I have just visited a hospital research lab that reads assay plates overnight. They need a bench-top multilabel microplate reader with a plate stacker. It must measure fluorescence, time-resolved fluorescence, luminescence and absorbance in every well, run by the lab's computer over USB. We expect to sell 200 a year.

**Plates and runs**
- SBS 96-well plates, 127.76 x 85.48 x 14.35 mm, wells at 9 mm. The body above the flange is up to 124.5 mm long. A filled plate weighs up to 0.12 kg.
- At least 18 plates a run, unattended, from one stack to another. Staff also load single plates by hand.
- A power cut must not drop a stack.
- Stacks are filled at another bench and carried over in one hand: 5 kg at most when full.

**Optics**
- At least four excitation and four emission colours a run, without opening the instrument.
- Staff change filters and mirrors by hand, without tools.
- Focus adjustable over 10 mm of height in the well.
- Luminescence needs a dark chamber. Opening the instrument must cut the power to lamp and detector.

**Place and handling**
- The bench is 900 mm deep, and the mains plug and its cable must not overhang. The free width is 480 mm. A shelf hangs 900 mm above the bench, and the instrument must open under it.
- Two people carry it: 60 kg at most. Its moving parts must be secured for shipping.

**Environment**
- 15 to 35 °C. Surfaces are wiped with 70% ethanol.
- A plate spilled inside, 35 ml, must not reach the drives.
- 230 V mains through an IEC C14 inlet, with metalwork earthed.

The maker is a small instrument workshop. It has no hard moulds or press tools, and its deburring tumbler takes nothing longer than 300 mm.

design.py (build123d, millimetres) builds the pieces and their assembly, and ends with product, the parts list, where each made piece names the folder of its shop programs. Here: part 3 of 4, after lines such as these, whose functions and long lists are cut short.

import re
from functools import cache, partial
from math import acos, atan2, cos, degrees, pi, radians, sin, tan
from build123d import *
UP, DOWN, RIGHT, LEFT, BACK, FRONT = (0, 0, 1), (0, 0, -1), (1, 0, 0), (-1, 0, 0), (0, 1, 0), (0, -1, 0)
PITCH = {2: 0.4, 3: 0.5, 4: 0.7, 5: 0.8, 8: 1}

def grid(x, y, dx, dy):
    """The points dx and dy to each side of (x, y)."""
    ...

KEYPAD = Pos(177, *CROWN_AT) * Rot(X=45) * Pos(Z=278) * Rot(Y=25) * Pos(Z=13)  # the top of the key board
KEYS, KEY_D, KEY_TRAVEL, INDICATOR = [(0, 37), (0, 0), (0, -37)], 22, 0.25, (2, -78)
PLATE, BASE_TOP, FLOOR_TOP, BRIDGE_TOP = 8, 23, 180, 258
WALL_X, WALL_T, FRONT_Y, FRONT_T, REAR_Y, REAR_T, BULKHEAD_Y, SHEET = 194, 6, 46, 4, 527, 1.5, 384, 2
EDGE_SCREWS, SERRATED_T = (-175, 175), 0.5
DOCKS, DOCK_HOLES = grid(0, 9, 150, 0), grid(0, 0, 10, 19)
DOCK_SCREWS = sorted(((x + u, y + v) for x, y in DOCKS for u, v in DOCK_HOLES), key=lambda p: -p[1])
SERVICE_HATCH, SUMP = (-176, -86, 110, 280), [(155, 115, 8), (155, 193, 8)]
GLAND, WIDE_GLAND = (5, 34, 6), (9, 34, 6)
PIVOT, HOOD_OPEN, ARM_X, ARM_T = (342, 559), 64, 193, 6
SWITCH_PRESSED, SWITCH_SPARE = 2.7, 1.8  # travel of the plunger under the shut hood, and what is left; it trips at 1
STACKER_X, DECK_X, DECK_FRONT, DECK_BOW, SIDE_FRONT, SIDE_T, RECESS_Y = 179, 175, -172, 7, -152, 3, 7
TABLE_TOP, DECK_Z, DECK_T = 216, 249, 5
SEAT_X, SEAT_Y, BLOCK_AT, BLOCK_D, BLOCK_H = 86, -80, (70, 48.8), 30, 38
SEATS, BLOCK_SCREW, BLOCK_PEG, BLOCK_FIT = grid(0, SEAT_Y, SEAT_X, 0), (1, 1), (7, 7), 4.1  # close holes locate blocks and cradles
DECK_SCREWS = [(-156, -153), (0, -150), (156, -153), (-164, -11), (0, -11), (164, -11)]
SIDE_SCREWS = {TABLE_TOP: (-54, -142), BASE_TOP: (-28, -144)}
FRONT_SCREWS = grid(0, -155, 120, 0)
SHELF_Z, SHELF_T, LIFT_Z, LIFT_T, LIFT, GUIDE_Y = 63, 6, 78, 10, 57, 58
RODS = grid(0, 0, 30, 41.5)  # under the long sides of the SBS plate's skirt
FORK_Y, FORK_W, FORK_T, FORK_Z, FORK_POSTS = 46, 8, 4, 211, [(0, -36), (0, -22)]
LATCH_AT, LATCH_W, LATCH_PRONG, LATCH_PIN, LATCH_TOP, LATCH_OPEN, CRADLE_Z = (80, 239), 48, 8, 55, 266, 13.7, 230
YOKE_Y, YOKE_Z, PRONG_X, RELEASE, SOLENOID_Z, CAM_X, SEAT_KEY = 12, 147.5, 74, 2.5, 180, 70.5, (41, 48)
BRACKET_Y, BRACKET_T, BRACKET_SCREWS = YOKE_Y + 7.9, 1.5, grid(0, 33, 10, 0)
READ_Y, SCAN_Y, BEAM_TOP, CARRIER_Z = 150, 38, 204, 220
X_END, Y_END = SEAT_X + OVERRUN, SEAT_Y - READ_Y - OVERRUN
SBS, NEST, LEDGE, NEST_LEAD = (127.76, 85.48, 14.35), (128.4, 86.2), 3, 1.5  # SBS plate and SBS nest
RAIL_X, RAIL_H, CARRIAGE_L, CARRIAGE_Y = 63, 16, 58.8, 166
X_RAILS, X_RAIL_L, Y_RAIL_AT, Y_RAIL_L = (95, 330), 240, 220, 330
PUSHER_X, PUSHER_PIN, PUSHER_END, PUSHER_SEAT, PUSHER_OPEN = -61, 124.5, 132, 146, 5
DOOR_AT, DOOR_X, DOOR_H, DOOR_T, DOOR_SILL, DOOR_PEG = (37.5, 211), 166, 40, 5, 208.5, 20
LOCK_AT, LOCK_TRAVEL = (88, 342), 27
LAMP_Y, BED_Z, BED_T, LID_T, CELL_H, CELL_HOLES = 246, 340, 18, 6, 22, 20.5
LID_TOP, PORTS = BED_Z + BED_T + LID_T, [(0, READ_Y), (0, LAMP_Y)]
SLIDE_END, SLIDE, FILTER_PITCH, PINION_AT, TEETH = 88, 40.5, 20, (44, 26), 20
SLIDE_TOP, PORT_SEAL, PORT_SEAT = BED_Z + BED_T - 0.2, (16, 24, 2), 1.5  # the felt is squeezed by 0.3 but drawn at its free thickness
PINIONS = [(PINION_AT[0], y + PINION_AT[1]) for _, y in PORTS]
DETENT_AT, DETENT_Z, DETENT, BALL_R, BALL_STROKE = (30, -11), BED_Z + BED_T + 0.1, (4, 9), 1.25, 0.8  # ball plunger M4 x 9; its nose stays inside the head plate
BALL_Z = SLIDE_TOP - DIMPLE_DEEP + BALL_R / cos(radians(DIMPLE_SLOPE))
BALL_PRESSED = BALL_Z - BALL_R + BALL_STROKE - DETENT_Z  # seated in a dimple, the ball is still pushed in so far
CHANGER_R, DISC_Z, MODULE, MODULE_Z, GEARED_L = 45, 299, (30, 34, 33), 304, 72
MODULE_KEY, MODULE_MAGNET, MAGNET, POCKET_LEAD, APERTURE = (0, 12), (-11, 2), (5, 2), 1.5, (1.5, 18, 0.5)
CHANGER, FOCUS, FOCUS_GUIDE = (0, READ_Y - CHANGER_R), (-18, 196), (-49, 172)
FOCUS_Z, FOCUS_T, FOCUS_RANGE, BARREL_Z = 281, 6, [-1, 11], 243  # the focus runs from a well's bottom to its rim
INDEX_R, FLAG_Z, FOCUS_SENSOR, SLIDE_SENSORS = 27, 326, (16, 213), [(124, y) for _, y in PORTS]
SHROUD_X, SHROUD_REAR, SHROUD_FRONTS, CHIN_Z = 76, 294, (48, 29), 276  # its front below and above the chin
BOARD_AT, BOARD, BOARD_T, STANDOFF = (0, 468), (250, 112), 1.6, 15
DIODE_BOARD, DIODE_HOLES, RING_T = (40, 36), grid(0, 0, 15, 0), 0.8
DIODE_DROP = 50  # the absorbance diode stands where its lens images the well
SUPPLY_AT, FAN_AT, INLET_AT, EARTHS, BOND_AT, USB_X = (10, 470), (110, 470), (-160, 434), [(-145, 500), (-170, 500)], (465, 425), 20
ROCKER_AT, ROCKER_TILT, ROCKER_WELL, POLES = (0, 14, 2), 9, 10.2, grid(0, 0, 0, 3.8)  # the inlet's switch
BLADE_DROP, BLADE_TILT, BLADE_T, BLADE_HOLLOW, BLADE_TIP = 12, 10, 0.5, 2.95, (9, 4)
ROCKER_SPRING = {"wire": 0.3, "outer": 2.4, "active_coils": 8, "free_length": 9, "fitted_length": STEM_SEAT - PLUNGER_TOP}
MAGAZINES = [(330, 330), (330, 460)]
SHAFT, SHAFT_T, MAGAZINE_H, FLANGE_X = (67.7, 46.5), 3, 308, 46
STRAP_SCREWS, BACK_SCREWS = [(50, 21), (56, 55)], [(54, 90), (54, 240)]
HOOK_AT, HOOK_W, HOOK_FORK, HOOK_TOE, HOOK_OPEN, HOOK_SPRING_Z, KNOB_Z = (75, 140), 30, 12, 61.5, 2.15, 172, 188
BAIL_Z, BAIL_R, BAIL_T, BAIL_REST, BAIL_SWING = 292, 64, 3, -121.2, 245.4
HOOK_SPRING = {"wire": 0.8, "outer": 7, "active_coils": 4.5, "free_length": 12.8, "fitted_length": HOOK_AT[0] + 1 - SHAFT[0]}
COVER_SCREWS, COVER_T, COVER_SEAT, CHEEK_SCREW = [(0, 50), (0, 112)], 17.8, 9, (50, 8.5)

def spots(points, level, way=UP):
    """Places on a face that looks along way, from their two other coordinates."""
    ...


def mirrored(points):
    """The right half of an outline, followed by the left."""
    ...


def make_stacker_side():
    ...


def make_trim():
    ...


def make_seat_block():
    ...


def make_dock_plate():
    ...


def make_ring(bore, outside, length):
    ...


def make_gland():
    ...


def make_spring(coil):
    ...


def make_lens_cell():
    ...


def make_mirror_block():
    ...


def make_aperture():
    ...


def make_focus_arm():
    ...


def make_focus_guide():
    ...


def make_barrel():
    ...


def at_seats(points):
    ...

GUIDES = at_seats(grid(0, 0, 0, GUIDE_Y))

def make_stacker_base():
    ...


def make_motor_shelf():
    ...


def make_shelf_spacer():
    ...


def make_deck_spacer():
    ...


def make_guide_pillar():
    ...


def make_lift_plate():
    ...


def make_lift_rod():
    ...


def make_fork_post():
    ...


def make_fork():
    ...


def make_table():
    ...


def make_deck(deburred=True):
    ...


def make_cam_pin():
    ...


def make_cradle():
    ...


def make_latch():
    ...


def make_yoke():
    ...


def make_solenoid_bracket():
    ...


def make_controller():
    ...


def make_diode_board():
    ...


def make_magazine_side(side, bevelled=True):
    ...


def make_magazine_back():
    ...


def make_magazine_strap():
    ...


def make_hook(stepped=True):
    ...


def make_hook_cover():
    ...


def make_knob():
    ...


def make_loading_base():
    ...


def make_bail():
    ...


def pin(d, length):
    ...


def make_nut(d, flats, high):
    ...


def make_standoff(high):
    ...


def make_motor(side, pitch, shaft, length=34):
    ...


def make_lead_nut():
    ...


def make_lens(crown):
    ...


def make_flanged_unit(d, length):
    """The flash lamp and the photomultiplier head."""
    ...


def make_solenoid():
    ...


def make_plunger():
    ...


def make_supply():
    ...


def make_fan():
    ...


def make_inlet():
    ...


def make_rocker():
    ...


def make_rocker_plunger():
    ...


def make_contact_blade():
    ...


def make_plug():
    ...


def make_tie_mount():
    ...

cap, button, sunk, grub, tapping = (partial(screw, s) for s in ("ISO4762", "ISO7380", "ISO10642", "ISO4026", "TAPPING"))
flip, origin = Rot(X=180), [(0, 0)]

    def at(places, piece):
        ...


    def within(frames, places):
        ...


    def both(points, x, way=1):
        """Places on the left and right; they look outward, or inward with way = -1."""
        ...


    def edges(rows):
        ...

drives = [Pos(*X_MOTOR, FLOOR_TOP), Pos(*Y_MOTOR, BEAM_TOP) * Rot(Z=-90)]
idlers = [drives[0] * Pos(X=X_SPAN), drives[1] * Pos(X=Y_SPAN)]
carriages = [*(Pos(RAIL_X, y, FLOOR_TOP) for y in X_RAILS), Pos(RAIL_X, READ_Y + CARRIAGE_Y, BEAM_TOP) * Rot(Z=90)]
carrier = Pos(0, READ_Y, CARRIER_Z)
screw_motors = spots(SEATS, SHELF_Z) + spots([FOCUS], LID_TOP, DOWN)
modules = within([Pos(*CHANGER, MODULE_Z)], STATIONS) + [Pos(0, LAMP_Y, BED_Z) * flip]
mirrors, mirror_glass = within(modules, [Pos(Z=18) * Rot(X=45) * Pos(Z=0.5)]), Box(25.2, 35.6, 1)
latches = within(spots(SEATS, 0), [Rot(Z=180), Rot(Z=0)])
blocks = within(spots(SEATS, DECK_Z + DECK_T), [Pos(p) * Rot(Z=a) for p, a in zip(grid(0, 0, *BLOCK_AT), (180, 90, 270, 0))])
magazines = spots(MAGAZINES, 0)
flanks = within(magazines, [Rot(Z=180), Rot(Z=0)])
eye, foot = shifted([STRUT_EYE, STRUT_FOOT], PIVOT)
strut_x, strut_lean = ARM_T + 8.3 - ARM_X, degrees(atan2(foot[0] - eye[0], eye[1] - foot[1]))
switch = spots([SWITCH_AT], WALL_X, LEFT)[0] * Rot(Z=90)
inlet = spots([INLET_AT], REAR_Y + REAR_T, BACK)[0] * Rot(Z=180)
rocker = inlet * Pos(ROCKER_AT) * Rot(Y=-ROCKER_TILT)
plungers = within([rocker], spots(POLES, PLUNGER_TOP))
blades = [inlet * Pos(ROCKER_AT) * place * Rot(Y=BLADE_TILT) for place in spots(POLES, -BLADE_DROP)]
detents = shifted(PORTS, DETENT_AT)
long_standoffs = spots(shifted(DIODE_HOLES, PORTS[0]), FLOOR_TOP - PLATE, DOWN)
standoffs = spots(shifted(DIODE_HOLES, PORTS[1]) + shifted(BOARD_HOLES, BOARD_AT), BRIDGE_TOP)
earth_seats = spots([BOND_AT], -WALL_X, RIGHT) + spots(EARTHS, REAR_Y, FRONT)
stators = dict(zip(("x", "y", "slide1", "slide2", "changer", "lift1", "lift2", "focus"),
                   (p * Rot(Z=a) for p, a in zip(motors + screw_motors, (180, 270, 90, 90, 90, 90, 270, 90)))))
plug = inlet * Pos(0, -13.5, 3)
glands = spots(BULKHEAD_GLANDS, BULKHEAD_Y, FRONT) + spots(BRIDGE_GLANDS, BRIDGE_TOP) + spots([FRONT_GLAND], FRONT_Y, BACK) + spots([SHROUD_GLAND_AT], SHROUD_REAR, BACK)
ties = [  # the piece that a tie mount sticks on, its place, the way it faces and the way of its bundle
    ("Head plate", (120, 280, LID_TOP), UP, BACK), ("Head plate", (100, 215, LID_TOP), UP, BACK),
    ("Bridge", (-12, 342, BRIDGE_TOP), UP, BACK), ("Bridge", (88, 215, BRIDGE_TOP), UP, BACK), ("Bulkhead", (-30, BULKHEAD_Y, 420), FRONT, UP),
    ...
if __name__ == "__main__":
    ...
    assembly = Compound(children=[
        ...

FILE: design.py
        *at(within(modules[:4], spots([MODULE_MAGNET], 0)) + within(modules[:4], spots([MODULE_MAGNET], 0, DOWN)), pin(*MAGNET)),  # Magnet
        *at(spots(grid(*CHANGER, 7, 0), DISC_Z, DOWN), cap(3, 16)),  # Disc screw
        *at(modules, make_mirror_block()),  # Mirror block
        mirrors[0] * mirror_glass,  # General mirror-1
        mirrors[1] * mirror_glass,  # UV dichroic mirror-1
        mirrors[2] * mirror_glass,  # Blue dichroic mirror-1
        mirrors[3] * mirror_glass,  # Absorbance mirror-1
        mirrors[4] * mirror_glass,  # Pick-off mirror-1
        *at(within(modules[3:4], spots([(0, 18)], MODULE[1] / 2, BACK)), make_aperture()),  # Aperture
        *at(spots(grid(0, LAMP_Y - 11, 10.5, 0), BED_Z + 6), cap(3, 12)),  # Splitter screw
        Pos(0, READ_Y, FOCUS_Z + FOCUS_RANGE[0] - 30) * make_ring(25, 32, 30),  # Objective bush-1
        Pos(0, READ_Y, BARREL_Z) * make_barrel(),  # Barrel-1
        *at(spots(PORTS[:1], BARREL_Z + 0.38) + spots(PORTS[:1], BARREL_Z + 9.12, DOWN), make_lens(2.58)),  # Objective lens
        Pos(0, READ_Y, FOCUS_Z) * make_focus_arm(),  # Focus arm-1
        Pos(*FOCUS_GUIDE, BED_Z) * make_focus_guide(),  # Focus guide-1
        Pos(*FOCUS_GUIDE, BED_Z + BED_T) * cap(4, 25),  # Guide screw-1
        Pos(*FOCUS_SENSOR, FLAG_Z - FOCUS_RANGE[1] - 32) * pin(6, 32),  # Focus flag-1
        *at(spots(grid(*FOCUS, 8, 0), FOCUS_Z, DOWN), cap(3, 10)),  # Focus screw
        *at(spots(PORTS, LID_TOP), make_lens_cell()),  # Lens cell
        *at(spots(PORTS, LID_TOP + 7, DOWN) + spots(PORTS[:1], FLOOR_TOP - 3), make_lens(4.74)),  # Condenser lens
        Pos(0, READ_Y, LID_TOP + CELL_H) * make_flanged_unit(30, 75),
        Pos(0, LAMP_Y, LID_TOP + CELL_H) * make_flanged_unit(32, 90),  # Flash lamp-1
        *at(within(spots(PORTS, LID_TOP + CELL_H), spots(grid(0, 0, CELL_HOLES, 0), 3)), cap(3, 30)),  # Cell screw

        Pos(*BOARD_AT, BRIDGE_TOP + STANDOFF) * make_controller(),  # Controller-1
        *at([Pos(0, READ_Y, FLOOR_TOP - PLATE - DIODE_DROP - BOARD_T), Pos(0, LAMP_Y, BRIDGE_TOP + STANDOFF)], make_diode_board()),  # Diode board
        *at(long_standoffs, make_standoff(DIODE_DROP)),  # Long standoff
        *at(standoffs, make_standoff(STANDOFF)),  # Standoff
        *at(within(long_standoffs, [Pos(Z=DIODE_DROP + BOARD_T)]) + within(standoffs, [Pos(Z=STANDOFF + BOARD_T)]), cap(3, 6)),  # Board screw
        *at(spots([SUPPLY_AT], BULKHEAD_Y + SHEET, BACK), make_supply()),  # Power supply
        *at(spots(grid(*SUPPLY_AT, 75, 25), BULKHEAD_Y, FRONT), button(4, 6)),  # Supply screw
        *at(spots([FAN_AT], REAR_Y, FRONT), make_fan()),  # Fan
        *at(spots(grid(*FAN_AT, 35.75, 35.75), REAR_Y + REAR_T, BACK), tapping(5.5, 9.5)),  # Fan screw
        inlet * make_inlet(),  # Mains inlet-1
        rocker * make_rocker(),  # Mains rocker-1
        *at(plungers, make_spring(ROCKER_SPRING)),  # Rocker spring
        *at(plungers, make_rocker_plunger()),  # Rocker plunger
        *at(blades, make_contact_blade()),  # Contact blade
        plug * make_plug(),  # Mains plug-1
        *at([glands[k] for k in (0, 2, 3)], make_gland()),  # Gland
        *at([glands[k] for k in (1, 4, 5)], make_ring(*WIDE_GLAND)),  # Wide gland
        *at([Plane(place, along, way).location for _, place, way, along in ties], make_tie_mount()),  # Tie mount
        *at(within(flanks, spots([(0, BAIL_Z)], SHAFT[0] - SHAFT_T, RIGHT)) + spots(EARTHS, REAR_Y + REAR_T, FRONT), pin(4, 12)),  # Stud
        *at(within(flanks, spots([(0, BAIL_Z)], SHAFT[0] + 3.5, RIGHT)) + [earth_seats[k] * Pos(Z=SERRATED_T + k * RING_T) for k in (1, 2)], make_nut(4, 7, 5)),  # Lock nut
        earth_seats[0] * Pos(Z=SERRATED_T + RING_T) * button(4, 8),  # Earth screw-1

        Pos(Z=BASE_TOP - PLATE) * make_stacker_base(),  # Stacker base-1
        *at(spots(DOCKS, BASE_TOP), make_dock_plate()),  # Dock plate
        *at(spots(DOCK_SCREWS, BASE_TOP + WALL_T), cap(5, 12)),  # Dock screw
        *at(spots(GUIDES, BASE_TOP), make_shelf_spacer()),  # Shelf spacer
        *at(spots(GUIDES, BASE_TOP - PLATE, DOWN), cap(5, 65)),  # Shelf screw
        Pos(Z=SHELF_Z) * make_motor_shelf(),  # Motor shelf-1
        *at([*stators.values()][5:], make_motor(42.3, 31, 8)),  # Screw motor
        *at(within(screw_motors, [Pos(Z=-6.9)]), pin(8, 106.9)),  # Lead screw
        *at(spots(SEATS, LIFT_Z) + spots([FOCUS], FOCUS_Z + FOCUS_T, DOWN), make_lead_nut()),  # Lead nut
        *at(spots(at_seats(grid(0, 0, 15.5, 15.5)), SHELF_Z + SHELF_T), cap(3, 10)),  # Lift motor screw
        *at(spots(GUIDES, SHELF_Z + SHELF_T), make_guide_pillar()),  # Guide pillar
        *at(spots(GUIDES, SHELF_Z + SHELF_T), make_ring(12, 18, 20)),  # Lift bush
        *at(spots(SEATS, LIFT_Z), make_lift_plate()),  # Lift plate
        *at(spots(at_seats(RODS), LIFT_Z + LIFT_T), make_lift_rod()),  # Lift rod
        *at(spots(at_seats(FORK_POSTS), LIFT_Z + LIFT_T), make_fork_post()),  # Fork post
        *at(spots(SEATS, FORK_Z), make_fork()),  # Fork
        *at(spots(at_seats(FORK_POSTS), FORK_Z + FORK_T), sunk(3, 10)),  # Fork screw
        *at(spots(at_seats(RODS + FORK_POSTS), LIFT_Z, DOWN), cap(3, 16)),  # Lift screw
        *at(spots(at_seats(grid(0, 0, 8, 0)), LIFT_Z + LIFT_T), cap(3, 14)),  # Flange screw
        Pos(Z=TABLE_TOP - PLATE) * make_table(),  # Table-1
        *at(spots(GUIDES, TABLE_TOP), sunk(5, 20)),  # Table screw
        *at(spots(FRONT_SCREWS, TABLE_TOP), sunk(4, 14)),  # Upper front screw
        *at(spots(FRONT_SCREWS, BASE_TOP - PLATE, DOWN), cap(4, 14)),  # Lower front screw
        *at(spots(origin, -DECK_X - SIDE_T, RIGHT) + spots(origin, DECK_X, RIGHT), make_stacker_side()),  # Stacker side
        *at(both(edges(SIDE_SCREWS), DECK_X + SIDE_T), button(4, 12)),  # Side screw
        *at(spots(SEATS, 0), make_solenoid_bracket()),  # Solenoid bracket
        *at(spots(at_seats(BRACKET_SCREWS), TABLE_TOP - PLATE - 1.5, DOWN), cap(3, 8)),  # Bracket screw
        *at(spots(at_seats([(0, YOKE_Y)]), SOLENOID_Z), make_solenoid()),  # Solenoid
        *at(spots(at_seats([(0, YOKE_Y)]), SOLENOID_Z - RELEASE), make_plunger()),  # Solenoid plunger
        *at(within(spots(SEATS, 0), spots(grid(0, SOLENOID_Z, 0, 7.5), BRACKET_Y + BRACKET_T, BACK)), button(3, 4)),  # Solenoid screw
        *at(within(spots(SEATS, YOKE_Z), spots(origin, YOKE_Y + 1, FRONT)), make_yoke()),  # Yoke
        *at(within(spots(SEATS, SOLENOID_Z - RELEASE - 23.3), spots(origin, YOKE_Y + 3, FRONT)), pin(2, 6)),  # Yoke pin
        *at(spots(DECK_SCREWS, TABLE_TOP), make_deck_spacer()),  # Deck spacer
        Pos(Z=TABLE_TOP) * make_trim(),  # Trim-1
        Pos(Z=DECK_Z) * make_deck(),  # Deck-1
        *at(spots(DECK_SCREWS, DECK_Z + DECK_T), sunk(4, 45)),  # Deck screw
        *at(blocks, make_seat_block()),  # Seat block
        *at(within(blocks, spots([BLOCK_SCREW], -DECK_T - 5, DOWN)), cap(4, 16)),  # Block screw
        *at(within(latches, [Pos(CAM_X, 0, DECK_Z + DECK_T)]), make_cam_pin()),  # Cam pin
        *at(spots(at_seats([SEAT_KEY]), DECK_Z), pin(3, 14)),  # Seat pin
        *at(within(latches, [Pos(Z=CRADLE_Z)]), make_cradle()),  # Cradle
        *at(within(latches, [Pos(LATCH_AT[0], 0, LATCH_AT[1])]), make_latch()),  # Latch
        *at(within(latches, spots([LATCH_AT], LATCH_PIN / 2, FRONT)), pin(5, LATCH_PIN)),  # Latch pin

        magazines[0] * make_loading_base(),  # Loading base-1
        *at(magazines, make_magazine_side(-1)),  # Magazine left
        *at(magazines, make_magazine_side(1)),  # Magazine right
        *at(within(magazines, spots(origin, SHAFT[1] + SHEET, FRONT)), make_magazine_back()),  # Magazine back
        *at(within(magazines, spots(origin, -SHAFT[1], FRONT)), make_magazine_strap()),  # Magazine strap
        *at(within(magazines, spots(mirrored(STRAP_SCREWS), -SHAFT[1] - SHEET, FRONT) + spots(mirrored(BACK_SCREWS), SHAFT[1] + SHEET, BACK)), button(3, 4)),  # Magazine screw
        *at(flanks, make_hook()),  # Hook
        *at(within(flanks, spots(origin, SHAFT[0], RIGHT)), make_hook_cover()),  # Hook cover
        *at(within(flanks, spots(COVER_SCREWS, SHAFT[0] + COVER_SEAT, RIGHT)), cap(3, 12)),  # Hook cover screw
        *at(within(flanks, spots([(SHAFT[0] + CHEEK_SCREW[1], CHEEK_SCREW[0])], -20, FRONT)), tapping(2.2, 4.5)),  # Cheek screw
        *at(within(flanks, spots([HOOK_AT], 20, FRONT)), pin(3, 40)),  # Hook pin
        *at(within(flanks, spots([(0, HOOK_SPRING_Z)], SHAFT[0], RIGHT)), make_spring(HOOK_SPRING)),  # Hook spring
        *at(within(flanks, spots([(0, KNOB_Z)], HOOK_AT[0] - 2.5, RIGHT)), make_knob()),  # Knob
        *at(within(flanks, spots([(0, KNOB_Z)], HOOK_AT[0] - 1.5, LEFT)), button(3, 8)),  # Knob screw
        *at(within(magazines, [Pos(Z=BAIL_Z) * Rot(X=BAIL_REST)]), make_bail()),  # Bail
    ])

    def names(text):
        """Copies from a list such as "Base, Foot 1-4, Key 2"."""
        found = [re.fullmatch(r"(.+?)(?: (\d+)(?:-(\d+))?)?", item).groups() for item in text.split(", ")]
        return [f"{name}-{k}" for name, first, last in found for k in range(int(first or 1), int(last or first or 1) + 1)]

    def made(text, material, finish, **more):
        return {name: {"folder": name.lower().replace(" ", "_"), "material": material, "finish": finish, **more} for name in text.split(", ")}

    def bought(text, what, material=None, finish=None, grams=None, **more):
        known = {"material": material, "finish": finish, "grams": grams}
        return {name: {"bought": what, **{k: v for k, v in known.items() if v}, **more} for name in text.split(", ")}

    def threads(male, d, start, end, points=origin, pitch=None):
        return [{"male": male, "d": d, "pitch": pitch or PITCH[d], "from": [*p, start], "to": [*p, end]} for p in points]

    def joint(name, kind, on, point, axis, travel=None, **more):
        return {"name": name, "type": kind, "on": on, "moves": name, "at": point, "axis": axis, **({"range": travel} if travel else {}), **more}

    def stop(name, value, pair):
        return {"joint": name, "at": value, "between": names(pair)}

    def act(what, name, grip, place, hold, by, curve, source="worked"):
        return {"act": what, "joint": name, "from": curve[0][0], "to": curve[-1][0], "grip": names(grip)[0], "at": place.position, "hold": names(hold)[0],
                "by": by, "curve": curve, "source": source}

    def joins(kind, *pairs):
        return [[copy, *names(host), kind] for text, host in pairs for copy in names(text)]

    def put(text, way=None, travel=50, **more):
        return {"put": [text] if text[0] == "@" else names(text), **({"from": way, "travel": travel} if way else {}), **more}

    def washered(washer, fastener, numbers, way=None, **more):
        return [put(f"{name} {numbers}", way, **more) for name in (washer, fastener)]

    def group(name, steps, way=None, travel=50, **more):
        return [{"group": name, "steps": steps}, put("@" + name, way, travel, **more)]

    STEPPER = "hybrid stepper motor 35 square, 34 long, D shaft 5 x 22, 0.8 A, 0.18 N m"
    GEARED = "hybrid stepper motor 35 square, 0.8 A, with planetary gearbox 10:1, 1.5 N m, backlash 15 arcmin, D shaft 8 in two ball bearings, end tapped M4"
    SCREW_MOTOR = "hybrid stepper motor 42 square, 34 long, 1.3 A, 0.26 N m, with lead screw Tr8 x 2"
    SOLENOID = "pull solenoid 24 V, 5 W, frame 30 x 16 x 14, stroke 2.5, 3 N, without spring"
    STRUT = "gas spring 100 N, rod 6, tube 15, flat eyes 6.1, 146 extended, stroke 40"
    MICROSWITCH = "microswitch with overtravel plunger and solder lugs, trips at 1, travel 4.5, 19.8 long, 5 A 250 V"
    TACT = "tactile push switch, 6 square, 7 high, J leads, 3.5 N"
    INLET = "mains entry module with C14 inlet, fuse T4A and two-pole rocker switch, 3 N, 250 V, snap-in"
    BALL_PLUNGER = "ball plunger M4 x 9, slot, stainless, acetal ball, light spring, 2 to 5 N, with locking patch"
    RAIL = "profile rail and carriage miniature 15, long, {} long, 6.37 kN"
    SHOULDER = "precision shoulder screw {0} x {1}, thread M{2} x {0} with locking patch"
    WHITE, GREY, BLACK = "#dedcd8 paint", "#62665c paint", "black anodised"
    EMISSION_BANDS = {"Blue emission filter": "band 460/25", "Green emission filter": "band 535/25", "Orange emission filter": "band 590/20",
                      "Europium emission filter": "band 615/9", "Luminescence filter": "short pass 700"}
    EXCITATION_BANDS = {"UV excitation filter": "band 340/60", "Violet absorbance filter": "band 405/10", "Blue absorbance filter": "band 450/10",
                        "Blue excitation filter": "band 485/14", "Green excitation filter": "band 531/25"}
    COATINGS = {"General mirror": "beam splitter 50/50, 240 to 850 nm", "UV dichroic mirror": "dichroic mirror, edge 400 nm", "Blue dichroic mirror": "dichroic mirror, edge 505 nm",
                "Absorbance mirror": "front-surface mirror, UV aluminium", "Pick-off mirror": "beam sampler, uncoated fused silica"}

    pieces = {
        **made("Hood, Top cover, Left panel, Right panel, Surround, Stacker front, Port cover", "cast polyurethane", WHITE),
        **made("Trim", "cast polyurethane", "#9fa9d6 paint"),
        **made("Seat block, Hook cover, Loading base", "cast polyurethane", GREY),
        **made("Shroud, Hatch, Service hatch", "cast polyurethane", "black paint"),
        **made("Stacker side", "aluminium 5052-H32", WHITE),
        **made("Rear panel", "steel DC01", WHITE),
        **made("Base, Chamber floor, Bridge, Side wall, Front wall, Door, Beam, Belt block, Carrier, Head pillar, Slide bed, Head plate, Spindle, "
               "Emission slide, Excitation slide, Changer disc, Mirror block, Barrel, Focus arm, Lens cell, Table, Deck, Deck spacer, Cradle, Latch", "aluminium 6061-T6", BLACK),
        **made("Stacker base, Dock plate, Shelf spacer, Motor shelf, Lift plate, Fork, Hook", "aluminium 6061-T6", "aluminium"),
        **made("Bulkhead, Belt jaw, Solenoid bracket, Yoke", "aluminium 5052-H32", "aluminium"),
        **made("Badge, Aperture, Magazine back, Magazine strap", "aluminium 5052-H32", BLACK),
        **made("Magazine left, Magazine right", "aluminium 5052-H32", "#4a4846 paint"),
        **made("Bail", "aluminium 5052-H32", GREY),
        **made("Knob", "aluminium 6061-T6", GREY),
        **made("Hood arm, Pusher cover", "stainless steel 304", "stainless steel"),
        **made("Guide pillar, Lift rod, Fork post, Focus guide", "stainless steel 303", "stainless steel"),
        **made("Pinion", "brass C360", "brass"),
        **made("Pusher, Door hinge, Spring arbor, Cam pin", "acetal (POM)", "black plastic"),
        **made("Key", "acetal (POM)", "#cdd4e6 plastic"),
        **made("Door seal, Lower seal, Upper seal, Gland, Wide gland, Shroud gland", "foam", "black foam"),
        **made("Port seal", "felt", "black felt"),
        **made("Pusher spring, Hook spring", "stainless steel 304", "stainless steel"),
        **made("Door spring", "stainless spring steel 301", "stainless steel", flexible=True),
        **made("Controller, Diode board, Key board", "FR4", "green plastic"),
        **bought("Switch screw", "ISO4762 M2x12"),
        **bought("Board screw", "ISO4762 M3x6"),
        **bought("Carriage screw, Bracket screw", "ISO4762 M3x8"),
        **bought("Belt screw, Focus screw, Lift motor screw", "ISO4762 M3x10"),
        **bought("Rail screw, Stage motor screw, Splitter screw, Hook cover screw", "ISO4762 M3x12"),
        **bought("Flange screw", "ISO4762 M3x14"),
        **bought("Door hinge screw, Disc screw, Lift screw", "ISO4762 M3x16"),
        **bought("Cell screw", "ISO4762 M3x30"),
        **bought("Surround screw", "ISO4762 M4x10"),
        **bought("Panel screw, Arm screw, Pillar screw", "ISO4762 M4x12"),
        **bought("Lower front screw", "ISO4762 M4x14"),
        **bought("Wall screw, Head plate screw, Block screw", "ISO4762 M4x16"),
        **bought("Guide screw", "ISO4762 M4x25"),
        **bought("Draw screw", "ISO4762 M4x45"),
        **bought("Foot screw", "ISO4762 M5x10"),
        **bought("Dock screw", "ISO4762 M5x12"),
        **bought("Transport screw", "ISO4762 M5x35"),
        **bought("Shelf screw", "ISO4762 M5x65"),
        **bought("Solenoid screw, Magazine screw", "ISO7380 M3x4", finish="stainless steel"),
        **bought("Pusher screw, Knob screw", "ISO7380 M3x8"),
        **bought("Supply screw", "ISO7380 M4x6"),
        **bought("Rear screw, Bulkhead screw, Earth screw", "ISO7380 M4x8"),
        **bought("Front wall screw, Side screw", "ISO7380 M4x12", finish="blackened steel"),
        **bought("Head motor screw, Fork screw", "ISO10642 M3x10"),
        **bought("Upper front screw", "ISO10642 M4x14"),
        **bought("Deck screw", "ISO10642 M4x45", finish="stainless steel"),
        **bought("Table screw", "ISO10642 M5x20", finish="stainless steel"),
        **bought("Set screw", "ISO4026 M3x5"),
        **bought("Spindle screw", "ISO4026 M3x6"),
        **bought("Cheek screw", "TAPPING 2.2x4.5"),
        **bought("Key board screw", "TAPPING 2.9x9.5"),
        **bought("Fan screw", "TAPPING 5.5x9.5"),
        **bought("Yoke pin", "ISO2338 2x6"),
        **bought("Module pin", "ISO2338 3x10"),
        **bought("Seat pin", "ISO2338 3x14"),
        **bought("Pusher pin", "grooved pin ISO 8740, 3 x 12", "steel", "steel", 0.7),
        **bought("Door peg", "ISO2338 3x28"),
        **bought("Door pin, Hook pin", "ISO2338 3x40"),
        **bought("Stop pin", "ISO2338 4x16"),
        **bought("Latch pin", "ISO2338 5x55"),
        **bought("Hood stop", "ISO2338 6x14"),
        **bought("Index pin", "ISO2338 6x26"),
        **bought("Focus flag", "ISO2338 6x32"),
        **bought("Magnet", "MAGNET 5x2"),
        **bought("Idler washer", "ISO7089 M5"),
        **bought("Wide washer", "thick washer DIN 7349, 4.3 x 12 x 1.6", "steel", "zinc steel", 1.2),
        **bought("Serrated washer", "serrated lock washer DIN 6798 A, 4.3 x 8 x 0.5", "spring steel", "zinc steel", 0.2),  # they bite through the anodising and earth the frame
        **bought("Bumper", "rubber sleeve 4 x 7 x 10", "rubber", "black rubber", 0.3),
        **bought("Insert", "INSERT M4x6"),
        **bought("Stud", "STUD M4x12"),
        **bought("Lock nut", "ISO10511 M4"),
        **bought("Sensor nut", "ISO4035 M8x1"),
        **bought("Indicator", "LED 5"),
        **bought("Eye screw", SHOULDER.format(6, 12, 5), "steel", "blackened steel", 6, threads=threads(True, 5, 0, -6)),
        **bought("Pivot screw", SHOULDER.format(6, 10, 5), "steel", "blackened steel", 5, threads=threads(True, 5, 0, -6)),
        **bought("Strut screw", SHOULDER.format(6, 20, 5), "steel", "blackened steel", 8, threads=threads(True, 5, 0, -6)),
        **bought("Idler screw", SHOULDER.format(5, 10, 4), "steel", "blackened steel", 4, threads=threads(True, 4, 0, -5)),
        **bought("Pivot washer", "nylon washer 6.2 x 12 x 1", "PA6", "white plastic"),
        **bought("Pivot spacer", "nylon spacer 6.2 x 12 x 2", "PA6", "white plastic"),
        **bought("Eye spacer", "nylon spacer 6.2 x 12 x 5", "PA6", "white plastic"),
        **bought("Strut spacer", "nylon spacer 6.2 x 12 x 12", "PA6", "white plastic"),
        **bought("Standoff", "brass board standoff M3, 15 long, with stud 6 long", "brass", "brass", 3, threads=threads(True, 3, 0, -6) + threads(False, 3, 15, 8)),
        **bought("Long standoff", "brass board standoff M3, 50 long, with stud 6 long", "brass", "brass", 11, threads=threads(True, 3, 0, -6) + threads(False, 3, 50, 43)),
        **bought("Foot", "rubber foot 30 x 15, screw hole M5, 21 kg", "rubber", "black rubber", 10),
        **bought("Gas spring tube", STRUT, "mild steel S235", "black paint", 45),
        **bought("Gas spring rod", STRUT, "steel C35", "chrome", 23),
        **bought("X rail", RAIL.format(X_RAIL_L), "bearing steel", "ground steel", 255),
        **bought("X carriage", RAIL.format(X_RAIL_L), "bearing steel", "ground steel", 92, threads=threads(False, 3, RAIL_H, 12, grid(0, 0, 12.5, 12.5))),
        **bought("Y rail", RAIL.format(Y_RAIL_L), "bearing steel", "ground steel", 350),
        **bought("Y carriage", RAIL.format(Y_RAIL_L), "bearing steel", "ground steel", 92, threads=threads(False, 3, RAIL_H, 12, grid(0, 0, 12.5, 12.5))),
        **bought("Stepper motor", STEPPER, "steel", "black paint", 170, threads=threads(False, 3, 0, -5, grid(0, 0, 13, 13))),
        **bought("Motor shaft", STEPPER, "stainless steel 303", "ground steel", 4),
        **bought("Changer motor", GEARED, "steel", "black paint", 380, threads=threads(False, 3, 0, -5, grid(0, 0, 13, 13))),
        **bought("Changer shaft", GEARED, "steel C45", "ground steel", 18, threads=threads(False, 4, 22, 12)),
        **bought("Screw motor", SCREW_MOTOR, "steel", "black paint", 215, threads=threads(False, 3, 0, -5, grid(0, 0, 15.5, 15.5))),
        **bought("Lead screw", SCREW_MOTOR, "stainless steel 304", "steel", 35, threads=threads(True, 8, 10, 106.9, pitch=2)),
        **bought("Lead nut", "flange nut for lead screw Tr8 x 2, flange 22 tapped M3", "brass", "brass", 14, threads=threads(False, 8, -3.5, 11.5, pitch=2) + threads(False, 3, 0, -3.5, grid(0, 0, 8, 0))),
        **bought("Pulley", "flanged toothed pulley, 2 mm pitch, 20 teeth, bore 5, one M3 hole", "aluminium 6061", "aluminium", 6,
                 threads=[{"male": False, "d": 3, "pitch": 0.5, "from": [0, 2.5, 0.5], "to": [0, 8, 0.5]}]),
        **bought("Idler", "idler pulley GT2, 20 teeth, 6 mm belt, with bearing, bore 5", "aluminium 6061", "aluminium", 5),
        **bought("X belt", "timing belt round-tooth 2 mm, 6 wide, endless, 520 long", "rubber", "black rubber", 4, flexible=True),
        **bought("Y belt", "timing belt round-tooth 2 mm, 6 wide, endless, 740 long", "rubber", "black rubber", 6, flexible=True),
        **bought("Objective bush", "sintered bronze bush 25 x 32 x 30", "sintered bronze", "bronze", 62),
        **bought("Lift bush", "sintered bronze bush 12 x 18 x 20", "sintered bronze", "bronze", 19),
        **bought("Objective lens", "singlet lens 20 mm, plano-convex, f 40 mm, fused silica", "glass", "clear", 2),
        **bought("Condenser lens", "singlet lens 20 mm, plano-convex, f 25 mm, fused silica", "glass", "clear", 3),
        **{name: bought(name, f"optical interference filter 15 x 4, {band} nm", "glass", "clear", 2)[name] for name, band in (EMISSION_BANDS | EXCITATION_BANDS).items()},
        **{name: bought(name, f"{coating}, 25.2 x 35.6 x 1", "glass", "clear", 2)[name] for name, coating in COATINGS.items()},
        **bought("Photomultiplier", "photomultiplier head with high-voltage supply, gain input and 50 ohm preamplifier, 5 V 0.4 W, 240 to 850 nm", "aluminium", "black paint", 130),
        **bought("Flash lamp", "xenon flash lamp with charger and trigger, 24 V 5 W", "aluminium", "aluminium", 170),
        **bought("Home sensor", "inductive sensor M8 x 30, flush, 2 mm on all metals, NPN 24 V 0.2 W, with lead", "stainless steel", "steel", 12, threads=threads(True, 8, 0, 30)),
        **bought("Head sensor", "inductive sensor M8 x 45, flush, 2 mm on all metals, NPN 24 V 0.2 W, with lead", "stainless steel", "steel", 16, threads=threads(True, 8, 0, 45)),
        **bought("Height sensor, Plate sensor", "optical reflex sensor M8 x 30, NPN 24 V 0.3 W, with lead", "stainless steel", "steel", 12, threads=threads(True, 8, 0, 30)),
        **bought("Detent sleeve", BALL_PLUNGER, "stainless steel 303", "stainless steel", 0.7, threads=threads(True, DETENT[0], 0, DETENT[1])),
        **bought("Detent ball", BALL_PLUNGER, "POM", "white plastic", 0.01),
        **bought("Detent spring", BALL_PLUNGER, "stainless spring steel 301", "stainless steel", 0.04),
        **bought("Solenoid", SOLENOID, "steel", "zinc steel", 25, threads=[{"male": False, "d": 3, "pitch": 0.5, "from": [0, 7.9, z], "to": [0, 4.9, z]} for z in (-7.5, 7.5)]),
        **bought("Solenoid plunger", SOLENOID, "steel", "steel", 6),
        **bought("Hood switch", MICROSWITCH, "PBT", "black plastic", 1.6),
        **bought("Hood switch plunger", MICROSWITCH, "PBT", "red plastic", 0.02),
        **bought("Key switch", TACT, "PA6", "black plastic", 0.25),
        **bought("Key switch button", TACT, "POM", "grey plastic", 0.05),
        **bought("Power supply", "enclosed power supply 24 V 200 W, 8.8 A, 215 x 115 x 30", "aluminium", "aluminium", 660, threads=threads(False, 4, 0, 5, grid(0, 0, 75, 25))),
        **bought("Fan", "axial fan 80 x 80 x 25, 24 V, 64 m3/h, 2 W", "PBT", "black plastic", 80),
        **bought("Mains inlet", INLET, "PA6", "black plastic", 27),
        **bought("Mains rocker", INLET, "PC", "black plastic", 1.5),
        **bought("Rocker spring", INLET, "spring steel", "steel", 0.04),
        **bought("Rocker plunger", INLET, "PA6", "white plastic", 0.03),
        **bought("Contact blade", INLET, "brass", "silver", 0.5),
        **bought("Mains plug", "mains cord 3 x 0.75 with moulded C13 plug", "PVC", "black plastic", 25),
        **bought("Tie mount", "self-adhesive cable tie mount 19 x 19", "PA6", "black plastic"),
        **bought("Microplate", "96-well microplate, SBS, flat bottom", "PS", "white plastic", 60),
    }

    bodies = {name: names(text) for name, text in {
        "frame": "Base",
        "hood": "Hood, Insert 1-4, Badge 1, Hood arm 1-2, Arm screw 1-4, Eye screw, Eye spacer, Key board, Key switch 1-3, Indicator, Key board screw 1-3, Tie mount 7-8",
        "strut": "Gas spring rod", "strut tube": "Gas spring tube", "interlock": "Hood switch plunger", "power": "Mains rocker, Rocker spring 1-2", "plug": "Mains plug",
        **{f"{name} {k}": f"{piece} {k}" for name, piece in (("plunger", "Rocker plunger"), ("blade", "Contact blade"), ("detent", "Detent ball")) for k in (1, 2)},
        **{f"key {k}": f"Key {k}, Key switch button {k}" for k in (1, 2, 3)},
        "door": "Door, Door pin 1-2, Door peg 1-2",
        "x": "Beam, X carriage 1-2, Carriage screw 1-8, Y rail, Rail screw 13-20, Stop pin 3-4, Stepper motor 2, Stage motor screw 5-8, Idler screw 2, Y belt, "
             "Idler washer 2, Bumper 3-4, Home sensor 4, Sensor nut 4, Belt block 1, Belt jaw 1, Belt screw 1-4, Tie mount 12",
        "y": "Carrier, Y carriage, Carriage screw 9-12, Belt block 2, Belt jaw 2, Belt screw 5-8, Pusher cover, Pusher screw 1-2, Pusher spring",
        **{f"{a} motor": f"Motor shaft {k}, Pulley {k}, Set screw {k}" for k, a in enumerate("xy", 1)},
        **{f"{a} idler": f"Idler {k}" for k, a in enumerate("xy", 1)},
        "pusher": "Pusher, Pusher pin", "plate": "Microplate",
        "slide 1": ", ".join(["Emission slide", *EMISSION_BANDS]), "slide 2": ", ".join(["Excitation slide", *EXCITATION_BANDS]),
        **{f"pinion {k}": f"Motor shaft {k + 2}, Pinion {k}, Set screw {k + 2}" for k in (1, 2)},
        "changer": "Changer shaft, Spindle, Spindle screw, Draw screw, Changer disc, Index pin, Module pin 1-4, Disc screw 1-2, Mirror block 1-2, Mirror block 4, "
                   "General mirror, UV dichroic mirror, Absorbance mirror, Aperture, Magnet 1-2, Magnet 4-8",
        "module": "Mirror block 3, Blue dichroic mirror, Magnet 3", "hatch": "Hatch", "service hatch": "Service hatch", "transport lock": "Transport screw",
        "focus": "Focus arm, Focus flag, Barrel, Objective lens 1-2, Lead nut 3, Focus screw 1-2",
        **{f"screw {k}": f"Lead screw {k}" for k in (1, 2, 3)},
        **{f"lift {k}": f"Lift plate {k}, Lead nut {k}, Lift bush {2 * k - 1}-{2 * k}, Lift rod {4 * k - 3}-{4 * k}, Lift screw {6 * k - 5}-{6 * k}, "
                        f"Flange screw {2 * k - 1}-{2 * k}, Fork {k}, Fork post {2 * k - 1}-{2 * k}, Fork screw {2 * k - 1}-{2 * k}" for k in (1, 2)},
        **{f"release {k}": f"Yoke {k}, Yoke pin {k}, Solenoid plunger {k}" for k in (1, 2)},
        **{f"latch {k}": f"Latch {k}" for k in (1, 2, 3, 4)},
        **{f"magazine {k}": f"Magazine left {k}, Magazine right {k}, Magazine back {k}, Magazine strap {k}, Magazine screw {8 * k - 7}-{8 * k}, Stud {2 * k - 1}-{2 * k}, "
                            f"Lock nut {2 * k - 1}-{2 * k}, Hook cover {2 * k - 1}-{2 * k}, Hook pin {2 * k - 1}-{2 * k}, Hook spring {2 * k - 1}-{2 * k}, "
                            f"Hook cover screw {4 * k - 3}-{4 * k}, Cheek screw {2 * k - 1}-{2 * k}" for k in (1, 2)},
        **{f"hook {k}": f"Hook {k}, Knob {k}, Knob screw {k}" for k in (1, 2, 3, 4)},
        **{f"bail {k}": f"Bail {k}" for k in (1, 2)},
    }.items()}

    BELT_FEED, RACK_FEED, SCREW_FEED = 40 / 360, TEETH * pi / 360, 2 / 360  # mm a degree of the motor
    OUT, RAISE = SEAT_Y - READ_Y, TABLE_TOP + LIFT - CARRIER_Z - LEDGE
    AT_SEAT, SLIDE_OUT, MODULE_OUT = {"x motor": -SEAT_X / BELT_FEED}, (-SHROUD_X - SLIDE_END - 1, -41 - SLIDE_END), 56
    SLIDE_NAMES, LOCK_TURNS = ("Emission slide", "Excitation slide"), LOCK_TRAVEL / PITCH[5] * 360
    joints = [
        joint("hood", "hinge", "frame", [0, *PIVOT], LEFT, [0, HOOD_OPEN], holds_by=names("Gas spring tube, Gas spring rod")),  # it falls shut under 17 degrees and rises to its stop from there
        joint("strut", "hinge", "frame", [strut_x, *foot], RIGHT),
        joint("strut tube", "slide", "strut", [strut_x, *eye], [0, eye[0] - foot[0], eye[1] - foot[1]]),
        joint("interlock", "slide", "frame", (switch * Pos(-2.5, 8, 3.2)).position, FRONT, [-SWITCH_SPARE, SWITCH_PRESSED]),
        joint("power", "hinge", "frame", rocker.position, UP, [0, 2 * ROCKER_TILT], holds_by=names("Rocker plunger, Contact blade")),
        *[joint(f"plunger {k}", "slide", "power", p.position, p.z_axis.direction, [0, 1]) for k, p in enumerate(plungers, 1)],
        *[joint(f"blade {k}", "hinge", "frame", p.position, DOWN, [0, 2 * BLADE_TILT]) for k, p in enumerate(blades, 1)],
        joint("plug", "slide", "frame", plug.position, BACK, [0, 20], loose=True),
        *[joint(f"key {k}", "slide", "hood", (KEYPAD * Pos(p)).position, -KEYPAD.z_axis.direction, [0, KEY_TRAVEL]) for k, p in enumerate(KEYS, 1)],
        joint("door", "hinge", "frame", [0, *DOOR_AT], RIGHT, [0, 90]),
        joint("x", "slide", "frame", carriages[0].position, RIGHT, [-X_END, X_END]),
        joint("y", "slide", "x", carriages[2].position, BACK, [Y_END, SCAN_Y], after=AT_SEAT),  # it runs out at the left seat alike
        joint("x motor", "hinge", "frame", drives[0].position, UP, [-X_END / BELT_FEED, X_END / BELT_FEED]),
        joint("y motor", "hinge", "x", drives[1].position, UP, [Y_END / BELT_FEED, SCAN_Y / BELT_FEED], after=AT_SEAT),
        *[joint(f"{a} idler", "hinge", on, p.position, UP) for a, on, p in zip("xy", ("frame", "x"), idlers)],
        joint("pusher", "slide", "y", (carrier * Pos(PUSHER_X, PUSHER_PIN, 5.5)).position, BACK, [0, PUSHER_OPEN]),  # in an empty nest it goes 2 further
        joint("plate", "slide", "y", carrier.position, UP, [0, RAISE], lifts_off=True, comes_out=True, after={**AT_SEAT, "y motor": OUT / BELT_FEED, "release 2": RELEASE}),
        *[joint(f"slide {k}", "slide", "frame", [*p, SLIDE_TOP - 3], RIGHT, [SLIDE_OUT[k - 1], SLIDE], comes_out=k == 1, lifts_off=k == 2, after={"hood": HOOD_OPEN},
                holds_by=names(f"Detent ball {k}, {SLIDE_NAMES[k - 1]}"))
          for k, p in enumerate(PORTS, 1)],  # the rear one is lifted from its open groove once it is clear of the head plate
        *[joint(f"detent {k}", "slide", "frame", [*p, BALL_Z], UP, [-BALL_PRESSED, BALL_STROKE - BALL_PRESSED]) for k, p in enumerate(detents, 1)],
        *[joint(f"pinion {k}", "hinge", "frame", [*p, LID_TOP], UP, [-SLIDE / RACK_FEED, SLIDE / RACK_FEED]) for k, p in enumerate(PINIONS, 1)],  # they turn on as a slide is drawn out
        joint("changer", "hinge", "frame", [*CHANGER, LID_TOP], UP),  # it always turns the same way, which takes up the gearbox's backlash
        joint("hatch", "slide", "frame", modules[2].position, UP, [0, MODULE_OUT], loose=True, after={"hood": HOOD_OPEN}),
        joint("service hatch", "slide", "frame", [SERVICE_HATCH[1], READ_Y, BRIDGE_TOP], UP, [0, 30], loose=True, after={"hood": HOOD_OPEN}),
        joint("transport lock", "screw", "frame", [*LOCK_AT, BRIDGE_TOP], DOWN, [-(PLATE + 1) / PITCH[5] * 360, LOCK_TURNS], pitch=PITCH[5], comes_out=True,
              after={"hood": HOOD_OPEN}),  # screwed down, it pins the carrier; a locking patch keeps it up
        joint("module", "slide", "changer", modules[2].position, UP, [0, MODULE_OUT], lifts_off=True, comes_out=True,
              after={"hood": HOOD_OPEN}),  # each of the four lifts out when it is turned to the hatch
        joint("focus", "slide", "frame", [0, READ_Y, FOCUS_Z], UP, FOCUS_RANGE),
        *[joint(f"screw {k}", "hinge", "frame", p.position, DOWN, [mm / SCREW_FEED for mm in stroke])
          for k, p, stroke in zip((1, 2, 3), screw_motors, ((0, LIFT), (0, LIFT), FOCUS_RANGE))],
        *[joint(f"lift {k}", "slide", "frame", [*p, LIFT_Z], UP, [0, LIFT]) for k, p in enumerate(SEATS, 1)],
        *[joint(f"release {k}", "slide", "frame", [x, y + YOKE_Y, SOLENOID_Z], UP, [0, RELEASE]) for k, (x, y) in enumerate(SEATS, 1)],
        *[joint(f"latch {k}", "hinge", "frame", (p * Pos(LATCH_AT[0], 0, LATCH_AT[1])).position, p.y_axis.direction, [0, LATCH_OPEN]) for k, p in enumerate(latches, 1)],
        *[joint(f"magazine {k}", "slide", "frame", p.position, UP, [0, 40], loose=True) for k, p in enumerate(magazines, 1)],
        # On a seat, the deck's cam pins hold these hooks open and the magazines bar the hood
        *[joint(f"hook {k}", "hinge", f"magazine {(k + 1) // 2}", (p * Pos(HOOK_AT[0], 0, HOOK_AT[1])).position, -p.y_axis.direction, [0, HOOK_OPEN]) for k, p in enumerate(flanks, 1)],
        *[joint(f"bail {k}", "hinge", f"magazine {k}", [*p, BAIL_Z], RIGHT, [0, BAIL_SWING], holds_by="hand") for k, p in enumerate(MAGAZINES, 1)],
    ]

    # Set screws and the screws of stage, lifts and magazines go in with thread-locking compound
    order = [
        put("Base"), put("Foot 1-4", DOWN), put("Foot screw 1-4", DOWN),
        put("Side wall 1", LEFT), *washered("Serrated washer", "Wall screw", "1-3", LEFT), put("Side wall 2", RIGHT), *washered("Serrated washer", "Wall screw", "9-11", RIGHT),
        put("Tie mount 11, Tie mount 14, Tie mount 20-21", UP),
        *group("stage", [
            put("Chamber floor"), put("Condenser lens 3, Home sensor 1", UP), put("Sensor nut 1", UP),
            put("Long standoff 1-2", DOWN), put("Diode board 1", DOWN), put("Board screw 1-2", DOWN),
            put("X rail 1-2", UP), put("Rail screw 1-12", UP), put("X carriage 1-2", LEFT, 160), put("Stop pin 1-2", UP), put("Bumper 1-2", UP),
            *group("x drive", [put("Stepper motor 1, Motor shaft 1"), put("Pulley 1", UP), put("Set screw 1", BACK)], DOWN),
            put("Stage motor screw 1-4, Idler washer 1", UP), put("Idler 1", UP), put("Idler screw 1", UP), put("X belt", in_place="wound"),
            *group("beam", [
                put("Beam"), put("Belt block 1", DOWN), put("Belt screw 1-2", UP), put("Y rail", UP), put("Rail screw 13-20", UP),
                *group("y drive", [put("Stepper motor 2, Motor shaft 2"), put("Pulley 2", UP), put("Set screw 2", RIGHT)], DOWN),
                put("Stage motor screw 5-8, Idler washer 2, Home sensor 4", UP), put("Sensor nut 4", UP), put("Idler 2", UP), put("Idler screw 2", UP), put("Y belt", in_place="wound")], UP),
            put("Carriage screw 1-8", UP), put("Y carriage", FRONT, 320), put("Stop pin 3-4", UP), put("Bumper 3-4", UP), put("Belt jaw 1", BACK, 20), put("Belt screw 3-4", BACK, 20),
            *group("carrier", [
                put("Carrier"), put("Belt block 2", DOWN), put("Belt screw 5-6", UP), *group("pusher", [put("Pusher"), put("Pusher pin", DOWN)], UP),
                put("Pusher spring", UP), put("Pusher cover", UP), put("Pusher screw 1-2", UP)], UP),
            put("Carriage screw 9-12", UP), put("Belt jaw 2", RIGHT), put("Belt screw 7-8", RIGHT), put("Microplate", UP), put("Tie mount 10, Tie mount 12, Tie mount 19", DOWN)], BACK, 500),
        *washered("Serrated washer", "Wall screw", "4-5", LEFT), *washered("Serrated washer", "Wall screw", "12-13", RIGHT), put("Tie mount 9, Tie mount 16, Tie mount 22", RIGHT), put("Tie mount 13", LEFT),
        *group("bridge", [
            put("Bridge"), put("Objective bush, Head pillar 1-4, Standoff 1-8, Height sensor, Transport screw, Service hatch", UP), put("Wide washer 15-18", DOWN), put("Pillar screw 1-4", DOWN),
            put("Sensor nut 5, Diode board 2, Controller", UP), put("Board screw 3-10, Tie mount 3-4", UP),
            put("Lower seal", UP, 110), *group("shroud", [put("Shroud"), put("Shroud gland", BACK), put("Upper seal", UP)], UP, 110),
            *group("head", [
                put("Slide bed"), put("Stop pin 5-6", UP), *group("splitter", [put("Mirror block 5"), put("Pick-off mirror", DOWN)], DOWN), put("Focus guide", DOWN),
                put("Splitter screw 1-2, Guide screw", UP), put(", ".join(SLIDE_NAMES), UP), put(", ".join(EMISSION_BANDS | EXCITATION_BANDS), UP),
                *group("head plate", [
                    put("Head plate"), *[put(f"Detent sleeve {k}, Detent ball {k}, Detent spring {k}", UP) for k in (1, 2)],
                    *[put(f"Stepper motor {k}, Motor shaft {k}", UP) for k in (3, 4)], put("Changer motor, Changer shaft", UP), put("Screw motor 3, Lead screw 3", UP, 110),
                    put("Home sensor 6-7, Head sensor 1-2", UP), put("Sensor nut 7-10", UP), put("Head motor screw 1-16, Port seal 1-2", DOWN),
                    put("Pinion 1-2, Spindle", DOWN), put("Draw screw", DOWN), put("Set screw 3-4, Spindle screw", FRONT, 12)], UP, 110),
                put("Head plate screw 1-2", UP),
                *group("changer", [
                    put("Changer disc"), put("Index pin, Module pin 1-4, Magnet 5-8", UP),
                    *[step for k, name in zip((1, 2, 3, 4), COATINGS) for step in group(f"module {k}", [put(f"Mirror block {k}"), put(f"Magnet {k}", DOWN), put(name, UP)], UP)],
                    put("Aperture", RIGHT)], DOWN),
                put("Disc screw 1-2", DOWN),
                *group("objective", [put("Barrel"), put("Focus arm", UP), put("Objective lens 1", DOWN), put("Objective lens 2, Lead nut 3, Focus flag", UP),
                                     put("Focus screw 1-2", DOWN)], DOWN, 70)], UP, 130),  # the focus screw is turned into its nut by hand while the head is open
            put("Wide washer 19-22, Hatch", UP), put("Pillar screw 5-8", UP),
            *[step for k in (1, 2) for step in group(f"cell {k}", [put(f"Lens cell {k}"), put(f"Condenser lens {k}", DOWN)], UP)],
            put("Photomultiplier, Flash lamp", UP), put("Cell screw 1-4, Tie mount 1-2, Tie mount 23, Gland 3, Wide gland 2", UP, 130)], UP, 340),
        *washered("Serrated washer", "Wall screw", "6-8", LEFT), *washered("Serrated washer", "Wall screw", "14-16", RIGHT), put("Hood stop 1", RIGHT), put("Hood stop 2", LEFT),
        *group("left panel", [put("Left panel"), put("Insert 7-10", RIGHT)], LEFT),
        *washered("Wide washer", "Panel screw", "1", path=[[30, 0, 0], [0, -90, 0]]), *washered("Wide washer", "Panel screw", "2-4", path=[[30, 0, 0], [0, 0, 300]]), *washered("Wide washer", "Panel screw", "9", LEFT),
        *group("right panel", [put("Right panel"), put("Insert 11-14", LEFT), put("Port cover", RIGHT)], RIGHT),
        *washered("Wide washer", "Panel screw", "5", path=[[-30, 0, 0], [0, -90, 0]]), *washered("Wide washer", "Panel screw", "6-8", path=[[-30, 0, 0], [0, 0, 300]]), *washered("Wide washer", "Panel screw", "10", RIGHT),
        *group("front wall", [put("Front wall"), put("Wide gland 3, Home sensor 5", BACK), put("Sensor nut 6", BACK)], FRONT), put("Front wall screw 1-4, Door seal", FRONT),
        put("Dock plate 1-2", FRONT, 70), put("Dock screw 1-4", UP),
        *group("door", [put("Door"), *[put(text.format(k), way) for k, way in ((1, LEFT), (2, RIGHT)) for text in ("Door pin {0}, Door peg {0}", "Spring arbor {}", "Door spring {}", "Door hinge {}")]], FRONT),
        put("Door hinge screw 1-4", FRONT),
        *group("bulkhead", [put("Bulkhead"), put("Power supply", BACK), put("Supply screw 1-4, Tie mount 5-6, Gland 1-2, Wide gland 1", FRONT)], UP, 320),
        put("Bulkhead screw 1-2, Serrated washer 17, Tie mount 18", RIGHT, 20), put("Earth screw", RIGHT, 20), put("Bulkhead screw 3-4", LEFT, 20),
        put("Hood switch, Hood switch plunger", LEFT), put("Switch screw 1-2", LEFT),
        put("Surround", FRONT, 100), put("Wide washer 11-14", FRONT), put("Surround screw 1-4", FRONT),
        *group("hood", [
            put("Hood"), put("Insert 1-2", RIGHT), put("Insert 3-4", LEFT), put("Badge 1", FRONT),
            *group("keys", [put("Key board"), *[put(text, KEYPAD.z_axis.direction) for text in [*(f"Key switch {k}, Key switch button {k}" for k in (1, 2, 3)), "Indicator, Key 1-3"]]], -KEYPAD.z_axis.direction),
            put("Key board screw 1-3", -KEYPAD.z_axis.direction),
            put("Hood arm 1", RIGHT), put("Arm screw 1-2", RIGHT), put("Hood arm 2", LEFT), put("Arm screw 3-4, Tie mount 7-8", LEFT)], path=[[0, 0, 8], [0, -60, 120]]),
        put("Pivot washer 1-2", UP), put("Pivot spacer 1", RIGHT), put("Pivot screw 1", RIGHT), put("Pivot spacer 2", LEFT), put("Pivot screw 2", LEFT),
        put("Strut spacer, Eye spacer", RIGHT), put("Gas spring tube, Gas spring rod", RIGHT), put("Pivot washer 3", RIGHT), put("Eye screw, Strut screw", RIGHT),
        *group("stacker", [  # a module: it is docked and plugged in through its open sides
            put("Stacker base"), put("Foot 5-6", DOWN), put("Foot screw 5-6", DOWN), put("Shelf spacer 1-4, Tie mount 15", UP),
            *group("lifts", [
                put("Motor shelf"), *[put(f"Screw motor {k}, Lead screw {k}", DOWN, 110) for k in (1, 2)], put("Lift motor screw 1-8, Home sensor 2-3", UP),
                put("Sensor nut 2-3, Tie mount 24", UP), put("Lead nut 1-2", UP, 100),
                *[step for k in (1, 2) for step in group(f"lift {k}", [
                    put(f"Lift plate {k}"), put(f"Lift bush {2 * k - 1}-{2 * k}, Lift rod {4 * k - 3}-{4 * k}, Fork post {2 * k - 1}-{2 * k}", UP),
                    put(f"Lift screw {6 * k - 5}-{6 * k}", DOWN)], UP, 110)],
                put("Flange screw 1-4", UP), put("Guide pillar 1-4", UP)], UP),
            put("Shelf screw 1-4", DOWN, 70),
            *group("table", [
                put("Table"), put("Plate sensor 1-2", DOWN), put("Sensor nut 11-12", DOWN),
                *[step for k in (1, 2) for step in group(f"release {k}", [
                    put(f"Solenoid {k}, Solenoid plunger {k}"), put(f"Yoke {k}", DOWN), put(f"Yoke pin {k}", FRONT), put(f"Solenoid bracket {k}", BACK),
                    put(f"Solenoid screw {2 * k - 1}-{2 * k}", BACK)], DOWN)],
                put("Bracket screw 1-4, Tie mount 17", DOWN)], UP, 80),
            put("Table screw 1-4, Fork 1-2", UP), put("Fork screw 1-4", UP),
            *group("stacker front", [put("Stacker front"), put("Insert 15-16", DOWN), put("Insert 17-18", UP), put("Badge 2", FRONT)], FRONT),
            put("Upper front screw 1-2", UP), put("Lower front screw 1-2", DOWN),
            put("Trim", UP), put("Deck spacer 1-6", UP),
            *group("deck", [
                put("Deck"), put("Cam pin 1-4, Seat pin 1-2", UP),
                *[step for k in range(1, 9) for step in group(f"block {k}", [put(f"Seat block {k}"), put(f"Insert {18 + k}", DOWN)], UP)],
                *[step for k in range(1, 5) for step in group(f"latch {k}", [put(f"Cradle {k}"), put(f"Latch {k}", UP), put(f"Latch pin {k}", FRONT, 90)], path=[[0, 0, -8], [3 * (-1) ** k, 0, -30]])],
                put("Block screw 1-8", DOWN)], UP),
            put("Deck screw 1-6", UP)], FRONT, 60),
        put("Dock screw 5-6", path=[[0, 0, 20], [-60, 0, 0]]), put("Dock screw 7-8", path=[[0, 0, 20], [60, 0, 0]]),
        put("Stacker side 1", LEFT), put("Side screw 1-4", LEFT), put("Stacker side 2", RIGHT), put("Side screw 5-8", RIGHT),
        *group("top cover", [put("Top cover"), put("Insert 5-6", BACK)], BACK, 240),
        *group("rear panel", [put("Rear panel"), put("Stud 5-6", BACK), put("Mains inlet, Mains rocker, Rocker spring 1-2, Rocker plunger 1-2, Contact blade 1-2", BACK),
                              put("Fan, Serrated washer 18-19", FRONT), put("Lock nut 5-6", FRONT), put("Fan screw 1-4", BACK)], BACK),
        put("Rear screw 1-6, Mains plug", BACK), put("Loading base", UP),
    ]
    for m in (1, 2):
        steps = [put(f"Bail {m}")]
        for k, hand, out, inward in ((2 * m - 1, "left", LEFT, RIGHT), (2 * m, "right", RIGHT, LEFT)):
            steps += group(f"flank {k}", [
                put(f"Magazine {hand} {m}"), put(f"Stud {k}", inward),
                *group(f"hook {k}", [put(f"Hook {k}"), put(f"Knob {k}", out), put(f"Knob screw {k}, Hook spring {k}", inward), put(f"Hook cover {k}", out), put(f"Hook pin {k}", FRONT)], out),
                put(f"Hook cover screw {2 * k - 1}-{2 * k}", out), put(f"Cheek screw {k}", (0, inward[0], 0))], path=[[14 * inward[0], 0, 0], [0, -110, 0]])
        order += group(f"magazine {m}", steps + [
            put(f"Magazine back {m}", DOWN, 280), put(f"Magazine screw {8 * m - 3}-{8 * m}", BACK), put(f"Magazine strap {m}", FRONT), put(f"Magazine screw {8 * m - 7}-{8 * m - 4}", FRONT),
            put(f"Lock nut {2 * m - 1}", LEFT), put(f"Lock nut {2 * m}", RIGHT)], UP)

    def end(copy, by, point, out, **more):
        return {"on": names(copy)[0], "by": by, "at": point, "out": out, **more}

    def lead(copy, face, length=30):
        return end(copy, "lead", (face * Pos(Z=length)).position, face.z_axis.direction)

    def terminals(*heights):
        return end("Power supply", "fork", (-89, 402, heights[0]), LEFT, row=BACK, pins={str(k): (-89, 402, z) for k, z in enumerate(heights, 1)})

    holds = {**{f"g{k}": {"by": copy, "at": (p * Pos(Z=3)).position, "along": p.z_axis.direction} for k, (copy, p) in enumerate(zip(names("Gland 1, Wide gland 1, Gland 2-3, Wide gland 2-3, Shroud gland"), glands), 1)},
             **{f"t{k}": {"tie": f"Tie mount-{k}", "at": Vector(place) + Vector(way) * 8.5, "along": along} for k, (_, place, way, along) in enumerate(ties, 1)}}
